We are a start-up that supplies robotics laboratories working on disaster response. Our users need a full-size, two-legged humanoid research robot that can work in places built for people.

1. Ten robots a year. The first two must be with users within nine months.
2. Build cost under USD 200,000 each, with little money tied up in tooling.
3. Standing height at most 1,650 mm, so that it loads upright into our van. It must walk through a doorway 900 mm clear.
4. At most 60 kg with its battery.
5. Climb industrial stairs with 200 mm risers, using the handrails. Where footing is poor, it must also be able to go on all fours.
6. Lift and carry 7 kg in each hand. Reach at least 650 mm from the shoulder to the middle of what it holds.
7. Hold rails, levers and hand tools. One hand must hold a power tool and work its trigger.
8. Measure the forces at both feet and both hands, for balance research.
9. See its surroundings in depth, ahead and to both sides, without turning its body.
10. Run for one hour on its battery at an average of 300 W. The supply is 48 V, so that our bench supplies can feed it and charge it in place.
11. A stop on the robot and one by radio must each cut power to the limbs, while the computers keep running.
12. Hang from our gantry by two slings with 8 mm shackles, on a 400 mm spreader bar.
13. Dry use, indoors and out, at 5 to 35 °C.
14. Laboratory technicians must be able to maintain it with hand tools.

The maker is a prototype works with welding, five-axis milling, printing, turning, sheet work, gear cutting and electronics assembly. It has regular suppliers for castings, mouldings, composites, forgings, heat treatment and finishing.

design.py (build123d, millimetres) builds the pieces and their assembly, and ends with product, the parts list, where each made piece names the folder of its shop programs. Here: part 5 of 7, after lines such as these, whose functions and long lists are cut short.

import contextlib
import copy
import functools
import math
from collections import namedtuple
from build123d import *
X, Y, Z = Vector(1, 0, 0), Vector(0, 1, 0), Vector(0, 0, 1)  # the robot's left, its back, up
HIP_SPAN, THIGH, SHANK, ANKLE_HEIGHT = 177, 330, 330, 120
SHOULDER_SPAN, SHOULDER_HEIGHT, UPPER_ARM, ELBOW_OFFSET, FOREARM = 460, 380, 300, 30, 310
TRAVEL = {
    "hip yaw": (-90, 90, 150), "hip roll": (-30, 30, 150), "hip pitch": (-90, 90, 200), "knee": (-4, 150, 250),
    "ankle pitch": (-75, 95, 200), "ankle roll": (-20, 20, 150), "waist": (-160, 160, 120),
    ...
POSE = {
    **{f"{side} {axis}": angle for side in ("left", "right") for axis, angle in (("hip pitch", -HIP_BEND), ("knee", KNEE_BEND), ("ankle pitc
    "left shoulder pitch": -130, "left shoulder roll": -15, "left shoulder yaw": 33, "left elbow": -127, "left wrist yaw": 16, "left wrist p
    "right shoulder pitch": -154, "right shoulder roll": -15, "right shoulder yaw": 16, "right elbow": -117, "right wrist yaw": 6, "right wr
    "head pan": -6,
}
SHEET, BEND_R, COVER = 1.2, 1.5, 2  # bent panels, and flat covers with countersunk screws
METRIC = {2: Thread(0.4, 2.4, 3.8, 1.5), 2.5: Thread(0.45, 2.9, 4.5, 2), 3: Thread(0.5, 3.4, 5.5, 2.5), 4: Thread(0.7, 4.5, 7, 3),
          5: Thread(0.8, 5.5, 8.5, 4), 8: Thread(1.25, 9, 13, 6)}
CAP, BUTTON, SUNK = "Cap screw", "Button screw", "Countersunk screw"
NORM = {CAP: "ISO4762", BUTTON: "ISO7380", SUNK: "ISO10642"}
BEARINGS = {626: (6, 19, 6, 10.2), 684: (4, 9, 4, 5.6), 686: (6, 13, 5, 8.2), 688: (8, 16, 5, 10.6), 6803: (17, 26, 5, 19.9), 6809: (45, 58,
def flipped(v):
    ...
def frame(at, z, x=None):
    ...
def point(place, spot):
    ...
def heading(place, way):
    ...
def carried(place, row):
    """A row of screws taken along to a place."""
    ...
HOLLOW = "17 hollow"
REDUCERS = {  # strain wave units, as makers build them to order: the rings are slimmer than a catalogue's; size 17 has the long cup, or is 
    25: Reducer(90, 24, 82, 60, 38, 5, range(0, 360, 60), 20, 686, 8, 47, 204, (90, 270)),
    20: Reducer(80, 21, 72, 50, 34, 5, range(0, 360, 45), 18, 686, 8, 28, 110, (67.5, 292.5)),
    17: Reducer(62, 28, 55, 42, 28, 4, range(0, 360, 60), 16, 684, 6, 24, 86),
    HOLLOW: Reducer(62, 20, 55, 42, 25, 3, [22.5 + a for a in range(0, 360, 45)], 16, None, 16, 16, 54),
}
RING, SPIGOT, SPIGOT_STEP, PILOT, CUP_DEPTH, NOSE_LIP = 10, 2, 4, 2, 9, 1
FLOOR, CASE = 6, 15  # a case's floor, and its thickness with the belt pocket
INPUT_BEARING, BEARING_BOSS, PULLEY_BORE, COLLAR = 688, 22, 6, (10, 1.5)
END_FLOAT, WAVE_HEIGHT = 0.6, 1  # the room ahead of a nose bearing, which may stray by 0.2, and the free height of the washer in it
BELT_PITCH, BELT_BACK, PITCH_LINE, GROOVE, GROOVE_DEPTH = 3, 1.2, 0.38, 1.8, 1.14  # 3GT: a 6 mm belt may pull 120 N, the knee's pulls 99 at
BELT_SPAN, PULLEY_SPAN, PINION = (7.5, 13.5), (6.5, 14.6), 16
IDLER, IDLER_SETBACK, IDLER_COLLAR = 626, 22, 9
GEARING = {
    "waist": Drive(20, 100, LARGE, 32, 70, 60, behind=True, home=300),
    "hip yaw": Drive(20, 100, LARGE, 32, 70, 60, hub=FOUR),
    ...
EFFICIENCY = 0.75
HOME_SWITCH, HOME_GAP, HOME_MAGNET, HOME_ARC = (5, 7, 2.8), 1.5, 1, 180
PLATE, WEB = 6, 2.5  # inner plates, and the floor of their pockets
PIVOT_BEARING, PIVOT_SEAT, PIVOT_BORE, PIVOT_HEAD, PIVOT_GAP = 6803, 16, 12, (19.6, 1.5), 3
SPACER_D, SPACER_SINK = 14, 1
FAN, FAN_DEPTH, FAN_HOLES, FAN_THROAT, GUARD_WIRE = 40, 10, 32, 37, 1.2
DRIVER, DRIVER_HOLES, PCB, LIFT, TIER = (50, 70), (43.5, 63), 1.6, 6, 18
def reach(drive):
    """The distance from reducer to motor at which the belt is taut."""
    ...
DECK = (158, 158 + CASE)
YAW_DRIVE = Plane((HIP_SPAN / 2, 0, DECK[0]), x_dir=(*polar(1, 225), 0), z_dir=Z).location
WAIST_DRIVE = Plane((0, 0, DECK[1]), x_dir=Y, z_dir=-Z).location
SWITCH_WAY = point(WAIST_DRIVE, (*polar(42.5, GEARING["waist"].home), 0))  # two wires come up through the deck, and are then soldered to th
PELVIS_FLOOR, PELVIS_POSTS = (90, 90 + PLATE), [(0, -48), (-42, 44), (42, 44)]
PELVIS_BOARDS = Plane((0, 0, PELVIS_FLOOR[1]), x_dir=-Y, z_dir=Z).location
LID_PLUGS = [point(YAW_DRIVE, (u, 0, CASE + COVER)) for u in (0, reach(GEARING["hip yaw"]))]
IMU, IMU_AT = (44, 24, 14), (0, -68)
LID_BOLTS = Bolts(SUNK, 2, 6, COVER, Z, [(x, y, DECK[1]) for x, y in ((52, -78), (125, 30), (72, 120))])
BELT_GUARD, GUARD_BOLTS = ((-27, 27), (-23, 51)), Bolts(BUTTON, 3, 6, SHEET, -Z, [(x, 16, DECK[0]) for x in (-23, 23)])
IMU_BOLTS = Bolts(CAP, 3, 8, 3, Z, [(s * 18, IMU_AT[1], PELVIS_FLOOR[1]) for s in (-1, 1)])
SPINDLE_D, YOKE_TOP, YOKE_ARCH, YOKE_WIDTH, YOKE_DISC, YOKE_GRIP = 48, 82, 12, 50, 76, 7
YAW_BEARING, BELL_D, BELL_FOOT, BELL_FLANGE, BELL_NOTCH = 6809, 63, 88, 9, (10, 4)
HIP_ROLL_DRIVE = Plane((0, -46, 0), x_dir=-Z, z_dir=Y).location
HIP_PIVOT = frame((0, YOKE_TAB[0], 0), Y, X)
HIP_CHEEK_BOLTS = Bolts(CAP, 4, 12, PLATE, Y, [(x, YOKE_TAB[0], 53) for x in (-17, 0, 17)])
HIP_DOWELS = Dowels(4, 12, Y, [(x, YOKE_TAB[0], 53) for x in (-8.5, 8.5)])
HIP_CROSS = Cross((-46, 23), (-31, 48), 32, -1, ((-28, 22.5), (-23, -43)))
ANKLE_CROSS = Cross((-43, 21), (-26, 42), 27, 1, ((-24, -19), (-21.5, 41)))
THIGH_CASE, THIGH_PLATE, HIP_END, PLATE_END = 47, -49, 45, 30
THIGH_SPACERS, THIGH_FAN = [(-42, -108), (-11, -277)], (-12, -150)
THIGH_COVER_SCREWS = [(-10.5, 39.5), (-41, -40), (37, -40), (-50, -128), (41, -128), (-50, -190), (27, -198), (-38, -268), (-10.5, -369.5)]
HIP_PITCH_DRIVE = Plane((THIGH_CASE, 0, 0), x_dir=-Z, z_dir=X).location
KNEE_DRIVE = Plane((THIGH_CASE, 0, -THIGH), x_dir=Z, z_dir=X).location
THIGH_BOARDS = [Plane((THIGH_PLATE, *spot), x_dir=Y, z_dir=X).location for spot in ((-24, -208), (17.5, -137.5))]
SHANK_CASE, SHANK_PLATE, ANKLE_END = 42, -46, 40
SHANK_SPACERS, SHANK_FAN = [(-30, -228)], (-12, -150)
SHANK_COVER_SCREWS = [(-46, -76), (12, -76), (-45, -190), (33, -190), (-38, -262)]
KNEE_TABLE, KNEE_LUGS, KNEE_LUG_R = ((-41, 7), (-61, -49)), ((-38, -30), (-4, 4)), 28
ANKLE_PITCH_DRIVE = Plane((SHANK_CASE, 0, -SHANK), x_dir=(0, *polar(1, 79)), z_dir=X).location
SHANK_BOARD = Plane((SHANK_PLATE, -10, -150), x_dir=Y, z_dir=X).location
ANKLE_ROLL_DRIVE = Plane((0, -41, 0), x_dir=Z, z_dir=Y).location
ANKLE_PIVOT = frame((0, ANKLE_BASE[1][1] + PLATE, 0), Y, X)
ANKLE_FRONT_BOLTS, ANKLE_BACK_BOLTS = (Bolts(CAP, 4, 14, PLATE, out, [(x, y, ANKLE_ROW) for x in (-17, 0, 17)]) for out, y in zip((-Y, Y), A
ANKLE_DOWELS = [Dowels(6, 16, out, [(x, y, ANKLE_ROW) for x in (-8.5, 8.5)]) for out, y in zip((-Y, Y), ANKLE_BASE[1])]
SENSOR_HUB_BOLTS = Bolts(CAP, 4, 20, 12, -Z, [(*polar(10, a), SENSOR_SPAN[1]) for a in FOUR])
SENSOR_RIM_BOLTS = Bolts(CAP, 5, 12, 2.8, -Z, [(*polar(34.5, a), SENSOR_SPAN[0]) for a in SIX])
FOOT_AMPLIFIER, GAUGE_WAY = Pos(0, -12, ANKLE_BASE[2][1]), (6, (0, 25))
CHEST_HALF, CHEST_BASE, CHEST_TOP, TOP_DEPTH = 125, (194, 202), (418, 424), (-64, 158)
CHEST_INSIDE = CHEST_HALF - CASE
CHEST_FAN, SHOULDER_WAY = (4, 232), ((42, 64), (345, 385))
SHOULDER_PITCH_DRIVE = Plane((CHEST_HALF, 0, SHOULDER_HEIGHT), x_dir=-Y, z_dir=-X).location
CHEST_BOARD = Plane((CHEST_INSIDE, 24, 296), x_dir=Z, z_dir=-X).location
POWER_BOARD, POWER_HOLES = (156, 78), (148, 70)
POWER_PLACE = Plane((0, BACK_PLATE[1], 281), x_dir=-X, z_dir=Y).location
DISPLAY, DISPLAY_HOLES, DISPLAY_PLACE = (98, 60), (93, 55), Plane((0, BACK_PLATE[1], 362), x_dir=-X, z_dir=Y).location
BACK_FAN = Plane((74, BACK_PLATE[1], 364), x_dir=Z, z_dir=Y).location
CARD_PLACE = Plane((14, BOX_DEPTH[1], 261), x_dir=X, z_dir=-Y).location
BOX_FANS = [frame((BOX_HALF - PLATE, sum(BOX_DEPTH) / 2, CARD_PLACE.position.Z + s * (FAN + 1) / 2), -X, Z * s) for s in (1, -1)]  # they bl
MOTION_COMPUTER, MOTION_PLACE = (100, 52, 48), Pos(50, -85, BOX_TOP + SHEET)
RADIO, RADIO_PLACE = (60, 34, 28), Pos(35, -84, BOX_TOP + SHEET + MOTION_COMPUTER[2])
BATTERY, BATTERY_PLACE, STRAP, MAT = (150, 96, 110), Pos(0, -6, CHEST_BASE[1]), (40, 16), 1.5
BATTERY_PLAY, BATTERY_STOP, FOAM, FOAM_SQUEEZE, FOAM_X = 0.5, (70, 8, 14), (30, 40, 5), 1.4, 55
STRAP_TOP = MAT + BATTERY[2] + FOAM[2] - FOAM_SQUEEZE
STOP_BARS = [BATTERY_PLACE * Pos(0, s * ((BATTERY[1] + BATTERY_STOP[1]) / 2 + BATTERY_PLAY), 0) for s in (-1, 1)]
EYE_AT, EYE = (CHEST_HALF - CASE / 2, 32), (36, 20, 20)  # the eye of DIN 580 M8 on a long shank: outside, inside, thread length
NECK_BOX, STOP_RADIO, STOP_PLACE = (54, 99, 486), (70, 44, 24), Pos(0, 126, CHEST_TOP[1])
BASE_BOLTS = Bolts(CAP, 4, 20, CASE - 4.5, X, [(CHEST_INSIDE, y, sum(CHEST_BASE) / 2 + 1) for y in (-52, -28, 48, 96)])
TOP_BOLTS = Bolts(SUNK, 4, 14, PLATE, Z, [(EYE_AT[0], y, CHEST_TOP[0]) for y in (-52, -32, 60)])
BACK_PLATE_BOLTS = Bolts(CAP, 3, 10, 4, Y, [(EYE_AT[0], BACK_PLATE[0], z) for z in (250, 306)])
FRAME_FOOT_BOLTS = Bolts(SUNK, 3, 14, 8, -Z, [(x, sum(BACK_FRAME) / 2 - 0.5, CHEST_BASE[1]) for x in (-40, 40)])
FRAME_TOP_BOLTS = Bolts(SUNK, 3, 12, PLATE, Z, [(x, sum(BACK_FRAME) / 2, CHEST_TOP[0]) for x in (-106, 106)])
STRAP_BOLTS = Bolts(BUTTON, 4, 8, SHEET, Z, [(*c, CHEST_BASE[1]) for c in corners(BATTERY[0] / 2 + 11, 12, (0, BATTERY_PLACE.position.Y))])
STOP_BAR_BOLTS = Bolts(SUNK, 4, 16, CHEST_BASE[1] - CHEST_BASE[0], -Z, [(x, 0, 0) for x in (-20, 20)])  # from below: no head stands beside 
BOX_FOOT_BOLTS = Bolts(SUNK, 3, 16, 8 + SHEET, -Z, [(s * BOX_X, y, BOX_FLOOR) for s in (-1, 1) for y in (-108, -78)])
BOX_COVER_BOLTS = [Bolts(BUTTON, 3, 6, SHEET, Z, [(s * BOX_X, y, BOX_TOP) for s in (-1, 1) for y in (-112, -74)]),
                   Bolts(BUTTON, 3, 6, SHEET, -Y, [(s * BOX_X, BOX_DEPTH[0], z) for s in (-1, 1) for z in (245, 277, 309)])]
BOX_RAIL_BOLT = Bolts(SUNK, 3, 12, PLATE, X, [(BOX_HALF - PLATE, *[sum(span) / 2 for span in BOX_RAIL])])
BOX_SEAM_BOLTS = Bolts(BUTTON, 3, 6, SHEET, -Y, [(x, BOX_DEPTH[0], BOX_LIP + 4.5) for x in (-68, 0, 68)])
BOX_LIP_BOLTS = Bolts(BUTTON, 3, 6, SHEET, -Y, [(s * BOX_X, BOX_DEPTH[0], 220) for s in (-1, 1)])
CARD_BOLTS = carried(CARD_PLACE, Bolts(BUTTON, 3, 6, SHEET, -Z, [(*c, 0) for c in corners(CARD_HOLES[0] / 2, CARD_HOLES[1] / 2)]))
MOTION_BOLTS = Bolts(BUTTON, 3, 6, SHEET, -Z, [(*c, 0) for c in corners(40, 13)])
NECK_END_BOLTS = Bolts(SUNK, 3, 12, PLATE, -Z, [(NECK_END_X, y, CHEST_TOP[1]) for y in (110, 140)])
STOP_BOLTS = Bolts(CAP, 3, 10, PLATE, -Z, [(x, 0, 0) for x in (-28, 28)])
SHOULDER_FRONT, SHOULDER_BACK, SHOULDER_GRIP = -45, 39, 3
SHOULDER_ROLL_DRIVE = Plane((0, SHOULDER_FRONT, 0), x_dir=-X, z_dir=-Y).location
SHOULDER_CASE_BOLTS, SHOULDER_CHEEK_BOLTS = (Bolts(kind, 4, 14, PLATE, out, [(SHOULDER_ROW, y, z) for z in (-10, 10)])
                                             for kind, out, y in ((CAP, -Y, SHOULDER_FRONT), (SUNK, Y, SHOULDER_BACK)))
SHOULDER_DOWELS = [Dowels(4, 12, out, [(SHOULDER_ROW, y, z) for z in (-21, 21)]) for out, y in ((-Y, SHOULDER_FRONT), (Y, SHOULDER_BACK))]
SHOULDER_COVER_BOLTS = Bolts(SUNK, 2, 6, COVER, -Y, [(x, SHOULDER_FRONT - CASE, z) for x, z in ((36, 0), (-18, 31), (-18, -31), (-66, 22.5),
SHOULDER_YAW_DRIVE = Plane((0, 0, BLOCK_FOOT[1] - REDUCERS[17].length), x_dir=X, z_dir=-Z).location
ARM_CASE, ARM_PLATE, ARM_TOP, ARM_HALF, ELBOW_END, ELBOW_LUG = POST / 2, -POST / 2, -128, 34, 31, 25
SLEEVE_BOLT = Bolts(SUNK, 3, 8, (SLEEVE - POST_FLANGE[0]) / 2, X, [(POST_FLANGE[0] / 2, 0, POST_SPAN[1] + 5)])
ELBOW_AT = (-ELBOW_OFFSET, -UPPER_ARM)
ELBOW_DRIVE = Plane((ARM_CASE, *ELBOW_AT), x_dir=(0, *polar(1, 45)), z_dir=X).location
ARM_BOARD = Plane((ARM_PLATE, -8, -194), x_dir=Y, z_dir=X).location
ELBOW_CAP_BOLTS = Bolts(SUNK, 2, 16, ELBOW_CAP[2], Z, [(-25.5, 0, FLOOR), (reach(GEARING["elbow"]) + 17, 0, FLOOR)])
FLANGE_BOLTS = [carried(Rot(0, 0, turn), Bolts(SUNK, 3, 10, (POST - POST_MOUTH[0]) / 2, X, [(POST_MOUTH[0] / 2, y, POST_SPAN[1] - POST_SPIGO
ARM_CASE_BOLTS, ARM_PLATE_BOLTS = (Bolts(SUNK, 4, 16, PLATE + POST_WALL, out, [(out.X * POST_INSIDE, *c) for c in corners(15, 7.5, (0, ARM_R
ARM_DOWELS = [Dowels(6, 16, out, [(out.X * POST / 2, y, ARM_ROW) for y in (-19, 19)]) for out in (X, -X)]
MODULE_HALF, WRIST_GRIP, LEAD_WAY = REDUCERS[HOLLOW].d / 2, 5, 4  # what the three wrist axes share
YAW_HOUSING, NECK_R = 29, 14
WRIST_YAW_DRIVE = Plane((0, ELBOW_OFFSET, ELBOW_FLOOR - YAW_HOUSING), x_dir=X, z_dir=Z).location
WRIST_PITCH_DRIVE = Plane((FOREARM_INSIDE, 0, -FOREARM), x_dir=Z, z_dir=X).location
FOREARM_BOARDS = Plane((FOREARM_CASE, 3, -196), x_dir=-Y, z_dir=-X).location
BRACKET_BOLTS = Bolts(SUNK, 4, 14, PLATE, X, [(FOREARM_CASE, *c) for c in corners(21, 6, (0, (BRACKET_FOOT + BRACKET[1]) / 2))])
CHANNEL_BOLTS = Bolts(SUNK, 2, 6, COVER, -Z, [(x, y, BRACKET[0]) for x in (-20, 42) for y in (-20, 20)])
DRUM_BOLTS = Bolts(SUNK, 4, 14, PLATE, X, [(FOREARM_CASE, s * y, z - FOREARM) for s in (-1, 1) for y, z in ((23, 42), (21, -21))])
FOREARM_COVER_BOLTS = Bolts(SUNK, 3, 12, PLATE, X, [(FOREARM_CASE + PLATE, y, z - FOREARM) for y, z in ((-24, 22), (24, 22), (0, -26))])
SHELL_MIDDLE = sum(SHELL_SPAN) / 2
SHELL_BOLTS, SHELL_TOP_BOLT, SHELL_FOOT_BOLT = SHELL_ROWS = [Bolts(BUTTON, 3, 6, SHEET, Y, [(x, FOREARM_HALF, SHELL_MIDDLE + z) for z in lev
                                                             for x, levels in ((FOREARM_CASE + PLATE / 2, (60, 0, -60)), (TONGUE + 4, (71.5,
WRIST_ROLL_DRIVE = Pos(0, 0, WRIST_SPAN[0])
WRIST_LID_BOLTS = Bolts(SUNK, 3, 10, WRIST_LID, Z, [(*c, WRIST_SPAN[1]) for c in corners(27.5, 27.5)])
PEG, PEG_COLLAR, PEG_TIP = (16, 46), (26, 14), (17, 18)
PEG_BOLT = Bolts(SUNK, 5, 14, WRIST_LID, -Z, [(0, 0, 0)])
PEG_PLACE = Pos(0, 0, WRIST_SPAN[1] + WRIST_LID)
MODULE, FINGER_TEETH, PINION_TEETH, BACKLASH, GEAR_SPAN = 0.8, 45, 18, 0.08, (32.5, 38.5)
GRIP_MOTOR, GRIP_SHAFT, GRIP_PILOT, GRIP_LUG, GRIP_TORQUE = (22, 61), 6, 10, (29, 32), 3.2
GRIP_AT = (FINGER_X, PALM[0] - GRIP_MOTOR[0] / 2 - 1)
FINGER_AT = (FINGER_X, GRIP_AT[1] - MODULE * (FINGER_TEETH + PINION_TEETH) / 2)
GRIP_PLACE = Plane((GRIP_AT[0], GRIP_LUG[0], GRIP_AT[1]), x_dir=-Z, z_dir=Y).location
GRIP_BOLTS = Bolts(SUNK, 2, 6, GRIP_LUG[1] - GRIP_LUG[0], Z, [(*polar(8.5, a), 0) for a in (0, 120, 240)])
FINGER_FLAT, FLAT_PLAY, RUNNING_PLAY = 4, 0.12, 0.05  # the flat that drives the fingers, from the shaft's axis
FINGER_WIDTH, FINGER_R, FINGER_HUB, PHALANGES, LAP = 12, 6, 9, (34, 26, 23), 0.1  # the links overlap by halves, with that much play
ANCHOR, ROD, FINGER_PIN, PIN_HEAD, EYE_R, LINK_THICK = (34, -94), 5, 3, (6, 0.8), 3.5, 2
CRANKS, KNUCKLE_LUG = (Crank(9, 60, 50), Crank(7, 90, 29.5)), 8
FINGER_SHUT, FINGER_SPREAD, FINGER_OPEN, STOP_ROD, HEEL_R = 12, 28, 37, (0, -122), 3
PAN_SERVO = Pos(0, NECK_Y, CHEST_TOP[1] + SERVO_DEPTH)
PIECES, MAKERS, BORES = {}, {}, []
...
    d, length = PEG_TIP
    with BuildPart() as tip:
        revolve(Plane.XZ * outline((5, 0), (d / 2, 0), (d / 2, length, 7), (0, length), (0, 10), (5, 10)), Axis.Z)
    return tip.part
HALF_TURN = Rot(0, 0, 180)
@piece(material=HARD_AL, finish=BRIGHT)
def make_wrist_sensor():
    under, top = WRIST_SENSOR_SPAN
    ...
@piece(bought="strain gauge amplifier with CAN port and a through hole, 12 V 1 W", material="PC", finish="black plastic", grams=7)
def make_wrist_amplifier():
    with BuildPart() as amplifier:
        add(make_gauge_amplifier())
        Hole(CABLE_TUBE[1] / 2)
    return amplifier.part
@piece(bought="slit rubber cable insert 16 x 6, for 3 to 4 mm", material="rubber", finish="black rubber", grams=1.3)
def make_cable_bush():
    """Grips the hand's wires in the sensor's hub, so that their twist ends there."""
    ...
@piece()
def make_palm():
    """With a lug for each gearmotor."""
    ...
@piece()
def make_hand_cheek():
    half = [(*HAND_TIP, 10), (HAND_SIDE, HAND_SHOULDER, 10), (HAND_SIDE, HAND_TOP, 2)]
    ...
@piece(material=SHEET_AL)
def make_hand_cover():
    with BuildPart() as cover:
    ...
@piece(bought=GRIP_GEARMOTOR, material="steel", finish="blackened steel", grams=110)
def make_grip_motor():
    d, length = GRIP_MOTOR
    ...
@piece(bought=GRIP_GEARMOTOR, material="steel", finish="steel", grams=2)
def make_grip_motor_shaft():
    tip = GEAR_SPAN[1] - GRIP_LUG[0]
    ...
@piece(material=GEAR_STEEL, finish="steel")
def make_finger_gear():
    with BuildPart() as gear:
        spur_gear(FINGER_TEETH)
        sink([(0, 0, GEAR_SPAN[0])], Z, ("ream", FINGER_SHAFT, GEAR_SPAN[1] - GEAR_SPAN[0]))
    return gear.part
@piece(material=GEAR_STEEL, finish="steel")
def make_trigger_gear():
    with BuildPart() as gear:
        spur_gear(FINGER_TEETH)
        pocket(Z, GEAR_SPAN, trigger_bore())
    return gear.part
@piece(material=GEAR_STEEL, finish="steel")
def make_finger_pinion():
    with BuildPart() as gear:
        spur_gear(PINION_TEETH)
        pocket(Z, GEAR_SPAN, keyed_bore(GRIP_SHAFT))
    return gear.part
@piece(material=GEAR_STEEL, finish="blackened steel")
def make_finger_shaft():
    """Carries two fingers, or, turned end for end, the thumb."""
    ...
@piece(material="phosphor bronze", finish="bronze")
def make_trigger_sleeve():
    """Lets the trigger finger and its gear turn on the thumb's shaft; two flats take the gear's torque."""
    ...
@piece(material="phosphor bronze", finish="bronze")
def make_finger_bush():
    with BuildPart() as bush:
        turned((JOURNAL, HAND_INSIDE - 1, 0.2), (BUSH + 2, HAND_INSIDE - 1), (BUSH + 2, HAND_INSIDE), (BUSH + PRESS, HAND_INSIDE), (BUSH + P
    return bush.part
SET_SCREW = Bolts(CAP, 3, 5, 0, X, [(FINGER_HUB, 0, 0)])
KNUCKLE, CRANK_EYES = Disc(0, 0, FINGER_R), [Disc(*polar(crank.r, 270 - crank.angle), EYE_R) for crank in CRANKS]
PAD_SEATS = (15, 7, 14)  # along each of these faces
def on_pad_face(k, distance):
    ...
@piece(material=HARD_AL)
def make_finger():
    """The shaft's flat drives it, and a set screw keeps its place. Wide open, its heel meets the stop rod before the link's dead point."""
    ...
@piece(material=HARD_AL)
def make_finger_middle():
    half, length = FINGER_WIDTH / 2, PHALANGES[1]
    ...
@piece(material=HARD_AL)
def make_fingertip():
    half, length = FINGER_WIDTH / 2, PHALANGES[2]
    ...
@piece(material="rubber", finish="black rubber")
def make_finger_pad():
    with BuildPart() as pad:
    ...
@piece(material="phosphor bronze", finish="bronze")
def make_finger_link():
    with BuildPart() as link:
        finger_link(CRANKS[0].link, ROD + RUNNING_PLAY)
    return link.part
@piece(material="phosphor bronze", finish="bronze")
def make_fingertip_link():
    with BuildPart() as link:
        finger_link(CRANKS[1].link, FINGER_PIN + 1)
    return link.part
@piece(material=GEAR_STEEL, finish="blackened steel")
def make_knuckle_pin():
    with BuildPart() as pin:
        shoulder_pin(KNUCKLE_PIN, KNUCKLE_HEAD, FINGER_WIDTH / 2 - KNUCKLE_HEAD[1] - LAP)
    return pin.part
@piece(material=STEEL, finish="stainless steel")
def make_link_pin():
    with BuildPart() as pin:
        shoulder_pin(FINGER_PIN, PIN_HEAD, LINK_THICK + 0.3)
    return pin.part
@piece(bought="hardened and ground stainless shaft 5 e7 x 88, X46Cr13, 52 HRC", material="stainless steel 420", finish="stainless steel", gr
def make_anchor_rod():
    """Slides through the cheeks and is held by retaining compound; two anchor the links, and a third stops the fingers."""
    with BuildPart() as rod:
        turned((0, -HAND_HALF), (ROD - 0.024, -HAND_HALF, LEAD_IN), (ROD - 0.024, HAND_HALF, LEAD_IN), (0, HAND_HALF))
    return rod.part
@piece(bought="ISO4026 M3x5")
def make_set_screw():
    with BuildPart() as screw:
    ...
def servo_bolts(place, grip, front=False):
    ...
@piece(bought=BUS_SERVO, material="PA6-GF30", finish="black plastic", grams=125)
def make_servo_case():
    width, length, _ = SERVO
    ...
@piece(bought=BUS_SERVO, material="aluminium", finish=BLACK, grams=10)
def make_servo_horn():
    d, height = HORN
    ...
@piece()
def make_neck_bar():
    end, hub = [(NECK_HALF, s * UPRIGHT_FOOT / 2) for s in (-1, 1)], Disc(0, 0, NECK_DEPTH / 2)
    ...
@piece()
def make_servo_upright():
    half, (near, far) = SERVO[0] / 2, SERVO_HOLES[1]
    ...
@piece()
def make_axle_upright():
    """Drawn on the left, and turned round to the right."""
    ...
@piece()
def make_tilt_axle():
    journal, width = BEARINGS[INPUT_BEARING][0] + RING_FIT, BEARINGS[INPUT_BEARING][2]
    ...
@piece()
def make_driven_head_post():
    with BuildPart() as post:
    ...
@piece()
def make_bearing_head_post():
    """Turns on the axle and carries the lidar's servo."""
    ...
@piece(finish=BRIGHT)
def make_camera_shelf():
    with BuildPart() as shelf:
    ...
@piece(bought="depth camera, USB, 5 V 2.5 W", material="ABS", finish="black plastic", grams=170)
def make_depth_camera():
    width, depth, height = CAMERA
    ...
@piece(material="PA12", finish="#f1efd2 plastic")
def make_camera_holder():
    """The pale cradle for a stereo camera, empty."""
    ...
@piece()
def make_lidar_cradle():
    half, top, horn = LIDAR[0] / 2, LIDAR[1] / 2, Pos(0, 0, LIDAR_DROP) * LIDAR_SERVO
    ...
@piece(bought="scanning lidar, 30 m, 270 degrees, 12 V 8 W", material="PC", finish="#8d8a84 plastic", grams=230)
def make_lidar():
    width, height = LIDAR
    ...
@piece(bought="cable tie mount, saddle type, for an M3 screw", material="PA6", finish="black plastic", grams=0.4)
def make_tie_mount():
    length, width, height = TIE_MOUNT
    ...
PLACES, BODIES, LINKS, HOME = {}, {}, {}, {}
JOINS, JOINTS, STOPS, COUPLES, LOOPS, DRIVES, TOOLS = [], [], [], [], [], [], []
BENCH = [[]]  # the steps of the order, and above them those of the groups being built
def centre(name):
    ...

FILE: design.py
class Link:
    """A body with its frame at its joint. Sizes are those of the left side; a right link mirrors them."""

    def __init__(self, name, place, side=""):
        self.name, self.place, self.side = f"{side} {name}".strip(), place, side
        BODIES[self.name], LINKS[self.name] = [], self

    def sided(self, v):
        return flipped(Vector(v)) if self.side == "right" else Vector(v)

    def at(self, spot):
        return [round(c, 4) for c in point(self.place, self.sided(spot))]

    def way(self, way):
        return [round(c, 7) for c in heading(self.place, self.sided(way))]

    def half(self, side):
        """The same body, for what sits on one side of it."""
        half = copy.copy(self)
        half.side = side
        return half

    def hinge(self, name, body, spot, axis, travel=None, angle=0):
        """A body that turns on this one; its frame lies at the spot."""
        axis = -flipped(axis) if self.side == "right" else axis
        link = Link(body, self.place * Pos(self.sided(spot)) * Location((0, 0, 0), tuple(axis), angle), self.side)
        link.joint = f"{self.side} {name}".strip()
        JOINTS.append({"name": link.joint, "type": "hinge", "on": self.name, "moves": link.name, "at": self.at(spot), "axis": list(heading(self.place, axis))})
        if travel:
            JOINTS[-1]["range"] = [travel[0] - angle, travel[1] - angle]
        return link

    def pivot(self, name, body, spot, axis, travel=None):
        """A body that turns on this one and keeps its frame."""
        link = self.hinge(name, body, spot, axis, travel)
        link.place = self.place
        return link

    def axis(self, name, body, spot, axis):
        return self.hinge(name, body, spot, axis, TRAVEL[name], POSE.get(f"{self.side} {name}".strip(), 0))

    def take(self, name, place=Location(), even=X):
        """Adds a copy. On the right it is the piece's other hand, or the piece itself if that is even about a plane square to "even"."""
        handed = f"{self.side.capitalize()} {name.lower()}"
        if self.side == "right":
            middle = 0 if handed in PIECES else centre(name).dot(even)
            x, z = (flipped(heading(place, way)) * (-1 if way == even else 1) for way in (X, Z))
            place = frame(flipped(point(place, even * 2 * middle)), z, x)
        name = handed if handed in PIECES else name
        PLACES.setdefault(name, []).append(self.place * place)
        label = f"{name}-{len(PLACES[name])}"
        BODIES[self.name].append(label)
        HOME[label] = self.place * place
        return label

    def step(self, copies, way=None, travel=60, then=None, **how):
        """One step of the order; "then" is a second move, where the first ends between other pieces."""
        moves = {"path": [self.way(way * travel), self.way(then)]} if then else {"from": self.way(way), "travel": travel} if way else {}
        BENCH[-1].append({"put": copies, **moves, **how})

    def put(self, name, way=None, place=Location(), travel=60, even=X, **how):
        label = self.take(name, place, even)
        self.step([label], way, travel, **how)
        return label

    def screw(self, *rows, then=None, more=0):
        for row in rows:
            size = f"M{row.d}x{row.length}"
            name = f"{row.kind} {size}"
            PIECES[name], MAKERS[name] = {"bought": f"{NORM[row.kind]} {size}", "finish": "zinc steel" if row.kind == CAP else "blackened steel"}, functools.partial(make_screw, *row[:3])
            self.step([self.take(name, frame(spot, row.out) * Pos(0, 0, row.grip)) for spot in row.spots], row.out, row.length + 2 + more, then)

    def dowel(self, holder, *rows, behind=None):
        """Presses dowels into a piece, and into one "behind" it."""
        for row in rows:
            name = f"Dowel {row.d}x{row.length}"
            PIECES[name], MAKERS[name] = {"bought": f"ISO2338 {row.d}x{row.length}", "finish": "blackened steel"}, functools.partial(make_dowel, *row[:2])
            pins = [self.take(name, frame(spot, row.out) * Pos(0, 0, PLATE - row.length)) for spot in row.spots]
            self.step(pins, row.out, row.length + 2)
            for pin in pins:
                for part in filter(None, (holder, behind)):
                    join(pin, part)

    def rings(self, number, place, way, runner, travel=12):
        """Puts on a ball bearing; gives its outer ring, which belongs to this body, and its inner one, which belongs to the runner."""
        rings = []
        for ring, link in (("outer", self), ("inner", runner)):
            name = f"Bearing {number} {ring} ring"
            PIECES[name], MAKERS[name] = THIN_BEARING if number == YAW_BEARING else {"bought": f"BEARING {number}"}, functools.partial(make_bearing_ring, number, ring)
            rings.append(link.take(name, place))
        self.step(rings, way, travel)
        return rings

    def bearing(self, number, place, way, holder, runner):
        """Presses a ball bearing into a piece of this body, and gives its inner ring."""
        outer, inner = self.rings(number, place, way, runner)
        join(outer, holder)
        return inner

    @contextlib.contextmanager
    def group(self, name, way, travel=60, **how):
        """What is built on the bench and then goes on as one."""
        name = f"{self.side} {name}".strip()
        BENCH.append([])
        yield
        steps = BENCH.pop()
        BENCH[-1].append({"group": name, "steps": steps})
        self.step(["@" + name], way, travel, **how)


def join(a, b, how="press"):
    # "glue" is retaining compound on shafts, adhesive tape under switches and small units, and epoxy or contact cement elsewhere
    JOINS.append([a, b, how])


def listed(name):
    """A piece's entry in the parts list; a bought unit names its threads."""
    threads = [{"male": bore.kind == "stud", "d": bore.d, "pitch": METRIC[bore.d].pitch, "from": list(bore.at), "to": list(bore.at + bore.into * bore.depth)}
               for bore in getattr(MAKERS[name], "bores", []) if bore.kind in ("tap", "stud")]
    return {**PIECES[name], "threads": threads} if threads and "bought" in PIECES[name] else PIECES[name]


AHEAD = Y * -250  # the way out from between the legs
FITTED = {}  # the copies that are wired, by what they do


class Train:
    """One axis's drive, from motor to reducer. "case" carries it, "out" is bolted to its hub, "joint" is the one of the two that turns on the other."""

    def __init__(self, name, case, place, out, joint):
        self.name, self.case, self.place, self.out, self.joint = name, case, place, out, joint
        self.drive, self.title, self.rollers = GEARING[name], joint.joint, []
        self.axis = heading(place, Z)
        self.cam = self.spinner(f"{name} input", place)
        self.sense = round(Vector(self.cam_axis).dot(Vector(next(j["axis"] for j in JOINTS if j["name"] == self.title))))

    def spinner(self, name, place):
        link = self.case.hinge(name, name + " shaft", place.position, self.axis)
        link.place, self.cam_axis = self.case.place, JOINTS[-1]["axis"]
        return link

    def driven(self):
        """The driven body, seen from the case."""
        link = self.out.half(self.case.side)
        link.place = self.case.place
        return link

    def shaft(self, holder):
        """Input bearing, shaft, pulley, wave generator and nose bearing; all is pressed while both ends of the shaft can be backed up.
        The input bearing is bonded into its seat, and takes the wave generator's thrust both ways."""
        drive, unit, place = self.drive, REDUCERS[self.drive.size], self.place * Pos(0, 0, -self.drive.neck)
        name = "Knee" if self.name == "knee" else {25: "Hip", 20: "Common", 17: "Elbow"}[drive.size]
        (outer, ring), self.holder = self.case.rings(INPUT_BEARING, self.place, -self.axis, self.cam), holder
        join(outer, holder, "glue")
        shaft = self.cam.put(f"{name} input shaft", -self.axis, self.place, 30, Y)
        with self.cam.group(f"{self.name} pulley", self.axis, 15):
            self.pulley = self.cam.put(f"Pulley {drive.pulley}", place=self.place)
            join(self.cam.put(f"Pulley flange {drive.pulley}", -self.axis, self.place, 5), self.pulley, "glue")
        self.wave_generator(f"Reducer {drive.size} wave generator", shaft)
        _, inner = self.driven().rings(unit.bearing, place * Pos(0, 0, NOSE_LIP + END_FLOAT - unit.length - PILOT), -self.axis, self.cam)
        for part in (ring, self.pulley, inner):
            join(shaft, part)

    def wave_generator(self, name, shaft):
        self.generator = self.cam.put(name, -self.axis, self.place * Pos(0, 0, -self.drive.neck), 35, Y)
        join(shaft, self.generator, "glue")

    def motors(self, travel=20):
        motor, self.pinions = f"{self.drive.motor.name} motor", []
        for k, face in enumerate(motor_places(self.name, self.place)):
            turning = self.spinner(f"{self.name} motor{' 2' * k}", face) if self.drive.belt else self.cam
            stator, rotor, encoder = (link.take(f"{motor} {part}", face, Y) for link, part in ((self.case, "stator"), (turning, "rotor"), (self.case, "encoder")))
            self.case.step([stator, rotor, encoder], -heading(face, Z), travel)
            self.case.screw(motor_bolts(self.name, face))
            FITTED[self.title + " 2" * k] = stator
            if not k:
                self.motor = [stator, rotor]
            if self.drive.belt:
                wheel = turning.put("Large motor pulley", heading(face, Z), self.place * Pos(reach(self.drive), self.drive.abreast[k], 0), 15, Y)
                join(rotor, wheel, "glue")
                self.pinions.append((turning, wheel))
            else:
                self.wave_generator(f"Reducer {self.drive.size} wave generator", rotor)

    def belt(self):
        """The endless belt is laid round the pulley between its flanges. The motor is then drawn out along its slots, and its screws are tightened."""
        loop = self.case.put(f"Belt {self.drive.belt * BELT_PITCH}", None, self.place * Pos(0, 0, sum(BELT_SPAN) / 2), even=Z, in_place="wound")
        COUPLES.extend({"follows": turning.joint, "drive": self.cam.joint, "between": [wheel, self.pulley], "belt": loop} for turning, wheel in self.pinions)
        COUPLES.extend({"follows": turning.joint, "drive": self.cam.joint, "between": [wheel, self.pulley], "belt": loop, "crossed": True} for turning, wheel in self.rollers)

    def idlers(self):
        for k, place in enumerate(idler_places(self.name, self.place), 1):
            turning, pin = self.spinner(f"{self.name} idler {k}", place), self.case.put("Idler pin", self.axis, place, 15)
            outer, inner = turning.rings(IDLER, place * Pos(0, 0, BELT_SPAN[0]), self.axis, self.case)
            join(pin, self.holder)
            join(pin, inner)
            self.rollers.append((turning, outer))

    def reducer(self, more=0, bell=False):
        """Ring and hub go over the wave generator as one. The ring's screws may pass "more" behind it, or hold a bell in front."""
        drive, unit = self.drive, REDUCERS[self.drive.size]
        place, sign = self.place * Pos(0, 0, -drive.neck), self.sense * (1 if self.joint is self.out else -1)
        self.turn = Rot(0, 0, sign * POSE.get(self.title, 0))
        if "ring" in drive.pinned:
            self.case.dowel(self.holder, carried(place, ring_dowel(drive.size)))
        ring, cam = self.case.take(f"Reducer {drive.size} ring", place, Y), self.generator
        hub = self.driven().take(f"Reducer {drive.size} flexspline", place * self.turn, Y)
        if drive.belt or drive.size == HOLLOW:
            with self.case.group(f"{self.name} reducer", -self.axis, 35):
                self.case.step([ring, hub])
                if "hub" in drive.pinned:  # pressed on the bench, with an anvil in the cup
                    self.driven().dowel(hub, carried(place * self.turn, hub_dowels(drive.size)))
                if drive.belt:
                    self.driven().put(f"Wave washer {unit.bearing}", self.axis, place * Pos(0, 0, NOSE_LIP + END_FLOAT / 2 - unit.length - PILOT), 35)
                else:
                    join(self.driven().put("Cable tube", self.axis, place * Pos(0, 0, -unit.length - PILOT), 30), hub, "glue")
        else:
            self.case.step([ring, hub], -self.axis, 35)
        COUPLES.append({"follows": self.cam.joint, "drive": self.title, "ratio": -sign * drive.ratio, "between": [cam, hub], "unit": True})
        torque = drive.motor.torque * len(drive.abreast) * (drive.pulley / drive.pinion or 1) * drive.ratio * EFFICIENCY
        # Rated torque is the lesser of the motor's and the reducer's. Shoulder and elbow with the payload at full reach, and knee and hip on one leg,
        # work between rated and peak: the drivers allow that for as long as the motor's heat does.
        DRIVES.append({"joint": self.title, "by": self.motor, "rated": round(min(torque, unit.rated), 1), "peak": drive.peak, "speed": TRAVEL[self.name][2], "brake": False})
        FITTED[self.title + " switch"] = self.case.put("Home switch", -self.axis, home_place(self.name, self.place), 20, Y)
        join(FITTED[self.title + " switch"], ring, "glue")
        join(self.driven().put(f"Home magnet {17 if drive.size == HOLLOW else drive.size}", -self.axis, place * self.turn * Rot(0, 0, drive.home + HOME_ARC / 2 - sign * drive.edge), 20, Y), hub, "glue")
        if bell:
            self.case.put("Yaw bell", -self.axis, place, 30, Y)
        self.case.screw(ring_bolts(self.name, self.place * Pos(0, 0, more), more + BELL_FLANGE * bell))

    def fit(self, holder, bell=False):
        """The whole belt drive, on a case that carries reducer and motor on one side."""
        self.shaft(holder)
        self.motors()
        self.idlers()
        self.belt()
        self.reducer(bell=bell)

    def bolt_hub(self, grip, **way):
        self.driven().screw(hub_bolts(self.name, self.place * self.turn, grip), **way)


def fit_pivot(fork, plate, place, inside, holder, pin="Pivot pin", cap=None):
    """A fork's support bearing, its pin and its cap; the place is on the fork's outer face."""
    out, runner = heading(place, Z), inside.half(fork.side)
    runner.place = fork.place
    with fork.group(f"pivot of {holder} in {plate}", out, 30):  # the bearing goes onto its pin on the bench; a stepped punch then drives both home
        pin = runner.put(pin, place=place)
        outer, ring = fork.rings(PIVOT_BEARING, place * Pos(0, 0, -BEARINGS[PIVOT_BEARING][2]), -out, runner, 20)
    join(outer, plate)
    join(pin, ring)
    join(pin, holder)
    if cap:
        fork.put(cap, out, place, 10, then=AHEAD)
        fork.screw(carried(place, CAP_BOLTS), then=AHEAD, more=4)


def fit_retainer(fork, place):
    fork.put("Bearing retainer", Y, place, 10)
    fork.screw(carried(place, RETAINER_BOLTS))


def fit_gauges(link, name, sensor, places):
    for k, place in enumerate(places, 1):
        FITTED[f"{link.side} {name} gauge {k}"] = link.put("Strain gauge", Z, place, 15, Y)
        join(FITTED[f"{link.side} {name} gauge {k}"], sensor, "glue")


def fit_standoffs(link, row, height=TIER):
    link.step([link.take("Long standoff" if height == TIER else "Short standoff", frame(spot, row.out)) for spot in row.spots], row.out, 10)


def fit_boards(link, place, *names, lift=LIFT):
    """One driver board on standoffs, or two in tiers."""
    for tier, name in enumerate(names):
        place, height = place * Pos(0, 0, PCB * tier), TIER if tier else lift
        fit_standoffs(link, board_bolts(place), height)
        place = place * Pos(0, 0, height)
        FITTED[f"{link.side} {name} driver".strip()] = link.put("Driver board", heading(place, Z), place, 10, Y)
    link.screw(board_bolts(place))


def fit_guard(link, place, under=0):
    link.put("Fan guard", heading(place, Z), place * Pos(0, 0, under), 10)
    link.screw(vent_bolts(place, under))


def fit_motor_plate(link, train):
    """A motor that sits behind its belt goes on with its plate."""
    with link.group(f"{train.name} motor", train.axis, 15):
        link.put("Motor plate", place=motor_places(train.name, train.place)[0], even=Y)
        train.motors()
    train.belt()
    link.screw(motor_plate_bolts(train.name, train.place))


def build_pelvis(pelvis, chest, yokes):
    deck = pelvis.put("Pelvis deck")
    pelvis.step([pelvis.take("Pelvis post", Pos(*p, PELVIS_FLOOR[1] - SPACER_SINK)) for p in PELVIS_POSTS], -Z, 10)
    pelvis.screw(POST_TOP_BOLTS)
    trains = {side: Train("hip yaw", pelvis.half(side), YAW_DRIVE, yoke, yoke) for side, yoke in yokes.items()}
    for train in trains.values():
        train.fit(deck, bell=True)
    waist = trains["waist"] = Train("waist", pelvis, WAIST_DRIVE, chest, chest)
    waist.shaft(deck)
    fit_motor_plate(pelvis, waist)
    waist.reducer()
    pelvis.put("Waist belt guard", -Z, travel=20)
    pelvis.screw(GUARD_BOLTS)
    join(pelvis.put("Waist guard", Z, frame((0, 0, DECK[1]), Z, (SWITCH_WAY.X, SWITCH_WAY.Y, 0))), deck, "glue")
    join(pelvis.put("Deck liner", Z), deck, "glue")
    for side in yokes:
        half = pelvis.half(side)
        lid = half.put("Pelvis lid", X, travel=60)
        half.screw(LID_BOLTS)
        for spot in LID_PLUGS:
            join(half.put("Lid plug", Z, Pos(spot), 10), lid, "glue")
    fit_ties(pelvis, "Pelvis deck")
    with pelvis.group("pelvis floor", -Z, 90):
        pelvis.put("Pelvis floor")
        fit_boards(pelvis, PELVIS_BOARDS, "hip yaw", "waist")
        FITTED["inertial unit"] = pelvis.put("Inertial unit", Z, Pos(*IMU_AT, PELVIS_FLOOR[1]))
        pelvis.screw(IMU_BOLTS)
    pelvis.screw(POST_FOOT_BOLTS)
    return trains


def build_cross(link, name, cross, train):
    """A cross with its roll drive. The belt is laid in the open case, and goes over the pinion as the case closes."""
    label = link.put(f"{name} cross")
    link.dowel(label, roll_case_dowels(cross))
    train.motors()
    with link.group(f"{train.name} case", -Y, 20):
        train.shaft(link.put(f"{name} roll case"))
        train.belt()
    link.screw(roll_case_bolts(cross))
    train.reducer()
    return label


def fit_belt_cover(link, name, case, screws, fan=None):
    if fan:
        FITTED[f"{link.name} fan"] = link.put("Fan", X, outer_fan(case, fan), 15)
    link.put(name, X, travel=10)
    link.screw(cover_bolts(case + CASE, screws))
    if fan:
        fit_guard(link, outer_fan(case, fan), FAN_DEPTH + COVER)


def fit_spacers(link, name, row):
    link.step([link.take(name, frame(spot, -X)) for spot in row.spots], -X, 10)
    link.screw(row)


def build_leg(yoke, yaw):
    hip = yoke.axis("hip roll", "hip", (0, 0, 0), Y)
    thigh = hip.axis("hip pitch", "thigh", (0, 0, 0), X)
    shank = thigh.axis("knee", "shank", (0, 0, -THIGH), X)
    ankle = shank.axis("ankle pitch", "ankle", (0, 0, -SHANK), X)
    foot = ankle.axis("ankle roll", "foot", (0, 0, 0), Y)

    with yoke.group("yaw spindle", -Z):  # its bearing centres it in the bell before its screws are tightened
        spindle = yoke.put("Yaw spindle")
        join(spindle, yaw.case.rings(YAW_BEARING, Pos(HIP_SPAN / 2, 0, BELL_FOOT), Z, yaw.driven(), 60)[1])
    yoke.put("Hip yoke", -Z)
    yaw.bolt_hub(SPINDLE_TOP - YOKE_TOP + YOKE_GRIP)
    roll = Train("hip roll", hip, HIP_ROLL_DRIVE, yoke, hip)
    with hip.group("hip", Y, PLATE + 1, then=Z * -120):
        cross = build_cross(hip, "Hip", HIP_CROSS, roll)
    roll.bolt_hub(3)
    cheek = yoke.put("Hip cheek", X * -1, travel=60)
    yoke.dowel(cheek, HIP_DOWELS)
    yoke.screw(HIP_CHEEK_BOLTS)
    fit_pivot(yoke, cheek, HIP_PIVOT, hip, cross)
    fit_retainer(yoke, HIP_PIVOT)
    fit_ties(yoke, "Hip cheek")

    pitch, knee = Train("hip pitch", thigh, HIP_PITCH_DRIVE, hip, thigh), Train("knee", thigh, KNEE_DRIVE, shank, shank)
    with thigh.group("thigh case", X, 120):
        case = thigh.put("Thigh case")
        pitch.fit(case)
        thigh.put("Knee drum", -X, KNEE_DRIVE)
        knee.fit(case)
        fit_spacers(thigh, "Thigh spacer", THIGH_SPACER_BOLTS)
        fit_belt_cover(thigh, "Thigh cover", THIGH_CASE, THIGH_COVER_SCREWS, THIGH_FAN)
    pitch.bolt_hub(PLATE, then=AHEAD, more=64)
    fit_ties(hip, "Hip cross", then=Z * -120)
    bracket = shank.put("Knee bracket", -X, travel=10)
    knee.bolt_hub(KNEE_LUGS[1][1] - KNEE_LUGS[1][0], then=AHEAD, more=45)
    shank.dowel(bracket, *KNEE_DOWELS)
    fit_ties(shank, "Knee bracket")
    with thigh.group("thigh plate", -X, 20):
        plate = thigh.put("Thigh plate")
        for place, name in zip(THIGH_BOARDS, ("knee", "hip")):
            fit_boards(thigh, place, name)
        fit_guard(thigh, inner_vent(THIGH_PLATE, THIGH_FAN))
        fit_ties(thigh, "Thigh plate")
    thigh.screw(spacer_bolts(BUTTON, -X, [(THIGH_PLATE, *p) for p in THIGH_SPACERS]), then=AHEAD)
    fit_pivot(thigh, plate, pivot_at(THIGH_PLATE, 0, 0), hip, cross, cap="Bearing cap")
    fit_pivot(thigh, plate, pivot_at(THIGH_PLATE, 0, -THIGH), shank, bracket, "Knee pin", "Bearing cap")

    pitch, roll = Train("ankle pitch", shank, ANKLE_PITCH_DRIVE, ankle, ankle), Train("ankle roll", ankle, ANKLE_ROLL_DRIVE, foot, foot)
    with shank.group("shank case", X, 100):
        pitch.fit(shank.put("Shank case"))
        fit_spacers(shank, "Shank spacer", SHANK_SPACER_BOLTS)
    shank.screw(KNEE_OUTER_BOLTS)
    fit_belt_cover(shank, "Shank cover", SHANK_CASE, SHANK_COVER_SCREWS, SHANK_FAN)
    shank.put("Ankle boss", X, ANKLE_BOSS_PLACE, 10, Y)
    shank.screw(ANKLE_BOSS_BOLTS)
    with ankle.group("ankle", -X, 10):
        cross = build_cross(ankle, "Ankle", ANKLE_CROSS, roll)
        fit_ties(ankle, "Ankle cross")
    pitch.bolt_hub(PLATE)
    with shank.group("shank plate", -X, 20):
        plate = shank.put("Shank plate")
        fit_boards(shank, SHANK_BOARD, "ankle")
        fit_guard(shank, inner_vent(SHANK_PLATE, SHANK_FAN))
        fit_ties(shank, "Shank plate")
    shank.screw(KNEE_INNER_BOLTS, spacer_bolts(BUTTON, -X, [(SHANK_PLATE, *p) for p in SHANK_SPACERS]), then=AHEAD)
    fit_pivot(shank, plate, pivot_at(SHANK_PLATE, 0, -SHANK), ankle, cross, cap="Bearing cap")

    foot.put("Ankle front bracket", -Y)
    roll.bolt_hub(PLATE)
    with foot.group("foot", Y, 10, then=Z * -30):
        base = foot.put("Ankle base")
        foot.dowel(base, *ANKLE_DOWELS)
        with foot.group("ankle sensor", -Z):
            fit_gauges(foot, "ankle", foot.put("Ankle sensor" if foot.side == "left" else "Black ankle sensor"), ANKLE_GAUGES)
        foot.screw(SENSOR_HUB_BOLTS)
        plate = foot.put("Foot plate", -Z)
        foot.screw(SENSOR_RIM_BOLTS)
        join(foot.put("Sole", -Z), plate, "glue")
        FITTED[f"{foot.name} sensor"] = foot.put("Gauge amplifier", Z, FOOT_AMPLIFIER)
        join(FITTED[f"{foot.name} sensor"], base, "glue")
    foot.screw(ANKLE_FRONT_BOLTS)
    cheek = foot.put("Ankle back bracket", Y)
    foot.screw(ANKLE_BACK_BOLTS)
    fit_pivot(foot, cheek, ANKLE_PIVOT, ankle, cross)
    fit_retainer(foot, ANKLE_PIVOT)
    fit_ties(foot, "Ankle back bracket")


def close_leg(side):
    for name, rows in (("Thigh", thigh_panel_bolts()), ("Shank", shank_panel_bolts())):
        link = LINKS[f"{side} {name.lower()}"]
        for end, way, screws in zip(("front", "back"), (-Y, Y), rows):
            link.put(f"{name} {end} panel", way, travel=30)
            link.screw(*screws)


def build_chest(chest, waist, yokes):
    with chest.group("chest base", Z):
        base = chest.put("Chest base")
        for place in STOP_BARS:
            chest.put("Battery stop", Z, place)
            chest.screw(carried(place, STOP_BAR_BOLTS))
        with chest.group("computer tray", Z):
            chest.put("Computer tray")
            FITTED["perception computer"] = chest.put("Perception computer", Z, CARD_PLACE, 120)
            chest.screw(CARD_BOLTS)
        chest.put("Computer end", Z, travel=120)
        with chest.group("computer fans", Z, 120):
            chest.put("Computer fan end")
            for k, place in enumerate(BOX_FANS, 1):
                FITTED[f"computer fan {k}"] = chest.put("Fan", -X, place, 15)
                chest.screw(box_fan_bolts(place))
        chest.put("Computer rail", Z, travel=120)
        chest.screw(BOX_FOOT_BOLTS, BOX_LIP_BOLTS, *both(BOX_RAIL_BOLT))
        join(chest.put("Chest liner", Z), base, "glue")
        fit_ties(chest, "Chest base")
    waist.bolt_hub(3)
    join(chest.put("Battery mat", Z, BATTERY_PLACE, 240), base, "glue")
    FITTED["battery"] = chest.put("Battery", Z, BATTERY_PLACE * Pos(0, 0, MAT), 240)
    pads = [chest.put("Battery pad", Z, BATTERY_PLACE * Pos(s * FOAM_X, 0, STRAP_TOP - FOAM[2]), 130) for s in (-1, 1)]
    strap = chest.put("Battery strap", Z, BATTERY_PLACE, 240)
    for pad in pads:
        join(pad, strap, "glue")
    chest.screw(STRAP_BOLTS, then=Z * 240)
    trains = {}
    for side, yoke in yokes.items():
        half = chest.half(side)
        train = trains[side] = Train("shoulder pitch", half, SHOULDER_PITCH_DRIVE, yoke, yoke)
        with half.group("chest side", X, 100):
            train.shaft(half.put("Chest side"))
            fit_motor_plate(half, train)
            train.reducer()
            fit_boards(half, CHEST_BOARD, "shoulder")
            FITTED[f"{side} chest fan"] = half.put("Fan", X, outer_fan(CHEST_INSIDE, CHEST_FAN), 15)
            fit_guard(half, outer_fan(CHEST_INSIDE, CHEST_FAN), FAN_DEPTH)
            fit_ties(half, "Chest side")
        half.screw(BASE_BOLTS)
    with chest.group("back plate", Z, 200):
        chest.put("Back plate")
        for name, place, holes in (("Power board", POWER_PLACE, POWER_HOLES), ("Display card", DISPLAY_PLACE, DISPLAY_HOLES)):
            fit_standoffs(chest, post_bolts(place, holes))
            raised = place * Pos(0, 0, TIER)
            FITTED[name.lower()] = chest.take(name, raised)
            chest.step([FITTED[name.lower()]] + ([chest.take("Display glass", raised)] if name == "Display card" else []), Y, 20)
            chest.screw(post_bolts(raised, holes))
        for side in yokes:
            FITTED[f"{side} back fan"] = chest.half(side).put("Fan", Y, BACK_FAN, 40)
            chest.half(side).screw(BACK_FAN_BOLTS)
    chest.screw(*both(BACK_PLATE_BOLTS))
    chest.put("Back frame", Y)
    chest.screw(FRAME_FOOT_BOLTS)
    return trains


def close_chest(chest, neck):
    with chest.group("chest top", Z):
        chest.put("Chest top")
        fit_servo(chest, neck, PAN_SERVO, Z)
        chest.screw(servo_bolts(PAN_SERVO, PLATE))
        FITTED["stop receiver"] = chest.put("Stop receiver", Z, STOP_PLACE)
        chest.screw(carried(STOP_PLACE, STOP_BOLTS))
        chest.step([chest.half(side).take("Neck box end") for side in ("left", "right")], Z, 20)
        chest.screw(*both(NECK_END_BOLTS))
        fit_ties(chest, "Chest top")
    chest.screw(*both(TOP_BOLTS), FRAME_TOP_BOLTS)
    chest.step([chest.take("Lifting eye", Pos(s * EYE_AT[0], EYE_AT[1], CHEST_TOP[1])) for s in (1, -1)], Z, 20)


def cover_chest(chest):
    with chest.group("computer cover", Z, 5, then=Y * -90):
        chest.put("Computer cover")
        FITTED["motion computer"] = chest.put("Motion computer", Z, MOTION_PLACE)
        chest.screw(carried(MOTION_PLACE, MOTION_BOLTS))
        FITTED["radio"] = chest.put("Radio", Z, RADIO_PLACE)
        join(FITTED["radio"], FITTED["motion computer"], "glue")
    chest.screw(*BOX_COVER_BOLTS, BOX_SEAM_BOLTS)

def build_arm(yoke, pitch):
    shoulder = yoke.axis("shoulder roll", "shoulder", (0, 0, 0), Y)
    arm = shoulder.axis("shoulder yaw", "upper arm", (0, 0, 0), Z)
    elbow = arm.axis("elbow", "elbow link", (0, *ELBOW_AT), X)
    forearm = elbow.axis("wrist yaw", "forearm", (0, ELBOW_OFFSET, 0), Z)
    wrist = forearm.axis("wrist pitch", "wrist", (0, 0, -FOREARM), X)
    hand = wrist.axis("wrist roll", "hand", (0, 0, 0), Z)

    yoke.dowel(yoke.put("Shoulder base", X, even=Z), *SHOULDER_DOWELS)
    pitch.bolt_hub(SHOULDER_GRIP)
    roll = Train("shoulder roll", yoke, SHOULDER_ROLL_DRIVE, shoulder, shoulder)
    with yoke.group("shoulder case", -Y, 8, then=X * 100):
        roll.fit(yoke.put("Shoulder case", even=Z))
        saddle = shoulder.put("Shoulder block", Y, travel=70)
        roll.bolt_hub(SHOULDER_GRIP)
    yoke.screw(SHOULDER_CASE_BOLTS)
    yoke.put("Shoulder cover", -Y, even=Z)
    yoke.screw(SHOULDER_COVER_BOLTS)
    cheek, back = yoke.put("Shoulder cheek", Y, even=Z), frame((0, SHOULDER_BACK + PLATE, 0), Y)
    yoke.screw(SHOULDER_CHEEK_BOLTS)
    fit_pivot(yoke, cheek, back, shoulder, saddle)
    join(yoke.put("Shoulder cap", Y, back), cheek)
    fit_ties(yoke, "Shoulder cheek")

    yaw, bend = Train("shoulder yaw", arm, SHOULDER_YAW_DRIVE, shoulder, arm), Train("elbow", arm, ELBOW_DRIVE, elbow, elbow)
    with arm.group("upper arm", -Z, 30):
        arm.put("Post flange", even=Y)
        yaw.motors()
        yaw.reducer()
        with arm.group("arm post", -Z, 70):
            post = arm.put("Arm post", even=Y)
            for turn, row in zip((Location(), HALF_TURN), ARM_DOWELS):
                arm.dowel(post, row, behind=arm.put("Post nut plate", -Z, turn, 35, Y))
        arm.screw(*FLANGE_BOLTS)
        with arm.group("arm case", X, 70):
            bend.fit(arm.put("Arm case"))
        arm.screw(ARM_CASE_BOLTS)
        arm.put("Elbow cap", X, ELBOW_DRIVE, 15, Y)
        arm.screw(carried(ELBOW_DRIVE, ELBOW_CAP_BOLTS))
        arm.put("Arm sleeve", Z, travel=100)
        arm.screw(*both(SLEEVE_BOLT))
        fit_ties(arm, "Arm post")
    yaw.bolt_hub(PLATE - 0.5, then=heading(Rot(0, 0, -POSE[yaw.title]), X * 70))
    fit_ties(shoulder, "Shoulder block")
    twist = Train("wrist yaw", elbow, WRIST_YAW_DRIVE, forearm, forearm)
    with elbow.group("elbow link", -X, 10):
        housing = elbow.put("Elbow housing")
        join(elbow.put("Elbow guard", X, travel=45), housing, "glue")
        with elbow.group("wrist yaw housing", -Z):
            elbow.put("Wrist yaw housing", place=WRIST_YAW_DRIVE, even=Y)
            twist.motors(40)
        twist.reducer(YAW_HOUSING)
        fit_ties(elbow, "Elbow housing")
    bend.bolt_hub(PLATE, then=X * -40)
    with arm.group("arm plate", -X, 40):
        plate = arm.put("Arm plate")
        fit_boards(arm, ARM_BOARD, "elbow", lift=TIER)
        fit_ties(arm, "Arm plate")
    arm.screw(ARM_PLATE_BOLTS)
    fit_pivot(arm, plate, pivot_at(ARM_PLATE, *ELBOW_AT), elbow, housing)

    nod, spin = Train("wrist pitch", forearm, WRIST_PITCH_DRIVE, wrist, wrist), Train("wrist roll", wrist, WRIST_ROLL_DRIVE, hand, hand)
    forearm.put("Forearm bracket", -Z, even=Y)
    twist.bolt_hub(WRIST_GRIP, more=25)
    fit_ties(forearm, "Forearm bracket")
    with forearm.group("forearm", X, 40):
        forearm.put("Wrist drum", even=Y)
        nod.motors(60)
        nod.reducer()
        with forearm.group("forearm case", X):
            forearm.put("Forearm case")
            fit_boards(forearm, FOREARM_BOARDS, "wrist", "hand")
            fit_ties(forearm, "Forearm case")
        forearm.screw(DRUM_BOLTS)
    forearm.screw(BRACKET_BOLTS)
    wrist.put("Wrist block", -X, travel=20, even=Y)
    nod.bolt_hub(WRIST_GRIP, then=heading(Rot(POSE[nod.title], 0, 0), Z * 50))
    spin.motors(75)
    spin.reducer()
    fit_ties(wrist, "Wrist block", then=Z * 30)
    build_hand(hand, spin)


def close_arm(side):
    arm, elbow, forearm, wrist = (LINKS[f"{side} {name}"] for name in ("upper arm", "elbow link", "forearm", "wrist"))
    for end, way, screws in zip(("front", "back"), (-Y, Y), arm_panel_bolts()):
        arm.put(f"Arm {end} panel", way, travel=8)
        arm.screw(*screws)
    elbow.put("Elbow cover", Y, travel=8)
    elbow.screw(*elbow_cover_bolts())
    for turn in (Location(), Pos(0, 0, 2 * SHELL_MIDDLE) * Rot(180, 0, 0)):
        forearm.put("Forearm shell", heading(turn, Y), turn, 40, Z)
        forearm.screw(*[carried(turn, row) for row in SHELL_ROWS])
    for name, row in (("Channel cover", CHANNEL_BOLTS), ("Forearm cover", FOREARM_COVER_BOLTS)):
        forearm.put(name, row.out, travel=10, even=Y)
        forearm.screw(row, then=Y * 60)
    with wrist.group("peg", Z, 20):
        wrist.put("Wrist lid", even=Y)
        peg = wrist.put("Peg", Z, PEG_PLACE)
        wrist.screw(carried(PEG_PLACE, PEG_BOLT))
        join(wrist.put("Peg tip", Z, PEG_PLACE * Pos(0, 0, PEG[1])), peg, "glue")
    wrist.screw(WRIST_LID_BOLTS)


def across(spot, y=0, turn=0):
    """The frame of something that lies along the fingers' axes."""
    return frame((spot[0], y, spot[1]), Y, X) * Rot(0, 0, turn)


def curled(before, length, anchor, crank):
    """The frame of a finger's next link: it hangs on the end of the one before, and its crank is tied to the anchor."""
    span = point(before.inverse(), anchor) + Y * length
    corner = math.acos((span.length ** 2 + crank.r ** 2 - crank.link ** 2) / (2 * span.length * crank.r))
    return before * Pos(0, -length, 0) * Rot(0, 0, math.degrees(math.atan2(span.Y, span.X) + corner) + crank.angle - 270)


def fit_finger(half, shaft, name, y, way=-Y):
    """A finger of three links. Two crossed straps, one on each side, curl it round what it holds as it closes."""
    places = [Pos(FINGER_AT[0], y, FINGER_AT[1]) * Plane.XZ.location * Rot(0, 0, FINGER_SPREAD)]
    anchors, bodies = [Vector(ANCHOR[0], y, ANCHOR[1]), point(places[0], (KNUCKLE_LUG, -PHALANGES[0]))], [half, shaft]
    with shaft.group(name, way, 80):
        links = [shaft.put("Finger", place=places[0])]
        for k, (title, part, strap, out) in enumerate((("middle", "Finger middle", "Finger link", -Y), ("tip", "Fingertip", "Fingertip link", Y))):
            place, face = curled(places[k], PHALANGES[k], anchors[k], CRANKS[k]), out * FINGER_WIDTH / 2
            crank, anchor = point(place, CRANK_EYES[k][:2]) + face, anchors[k] + face
            body = bodies[-1].pivot(f"{name} {title} knuckle", f"{name} {title}", place.position, Y)
            link = bodies[-2].pivot(f"{name} {title} anchor", f"{name} {title} link", anchor + out, Y)
            links.append(body.put(part, out, place))
            join(body.put("Knuckle pin", -out, frame(place.position + Y * LAP * k, -out), 15), links[-1])
            link.put(strap, out, frame(anchor + out * 0.15, out, crank - anchor))
            join(body.put("Link pin", out, frame(crank, out), 15), links[-1])
            LOOPS.append({"between": [link.name, body.name], "at": half.at(crank + out), "axis": half.way(Y)})
            places.append(place)
            bodies.append(body)
        join(shaft.put("Link pin", out, frame(anchor, out), 15), links[0])
        for k, (body, place) in enumerate(zip(bodies[1:], places)):
            pad = place * on_pad_face(k, PAD_SEATS[k])
            join(body.put("Finger pad", heading(pad, Z), pad, 2, then=Y * 20), links[k], "glue")
    shaft.put("Set screw", heading(places[0], X), places[0] * frame((FINGER_FLAT + SET_SCREW.length, 0, 0), X), 6)
    shaft.finger = links[0]


def fit_grip_motor(half, shaft, gear, gear_turn):
    rotor = half.pivot(f"{shaft.joint} motor", f"{shaft.joint} motor shaft", GRIP_PLACE.position, Y)
    mesh = 90 + 180 / PINION_TEETH + (270 - gear_turn) * FINGER_TEETH / PINION_TEETH
    motor = [half.take("Grip motor", GRIP_PLACE), rotor.take("Grip motor shaft", across(GRIP_AT, GRIP_LUG[0], mesh))]
    half.step(motor, -Y, 70)
    half.screw(carried(GRIP_PLACE, GRIP_BOLTS))
    wheel = rotor.take("Finger pinion", across(GRIP_AT, turn=mesh))
    join(wheel, motor[1], "glue")
    COUPLES.append({"follows": rotor.joint, "drive": shaft.joint, "ratio": -FINGER_TEETH / PINION_TEETH, "between": [wheel, gear]})
    DRIVES.append({"joint": shaft.joint, "by": motor, "rated": round(0.95 * GRIP_TORQUE * FINGER_TEETH / PINION_TEETH, 1), "peak": 9, "speed": 27, "brake": False})
    FITTED[shaft.joint] = motor[0]
    return wheel
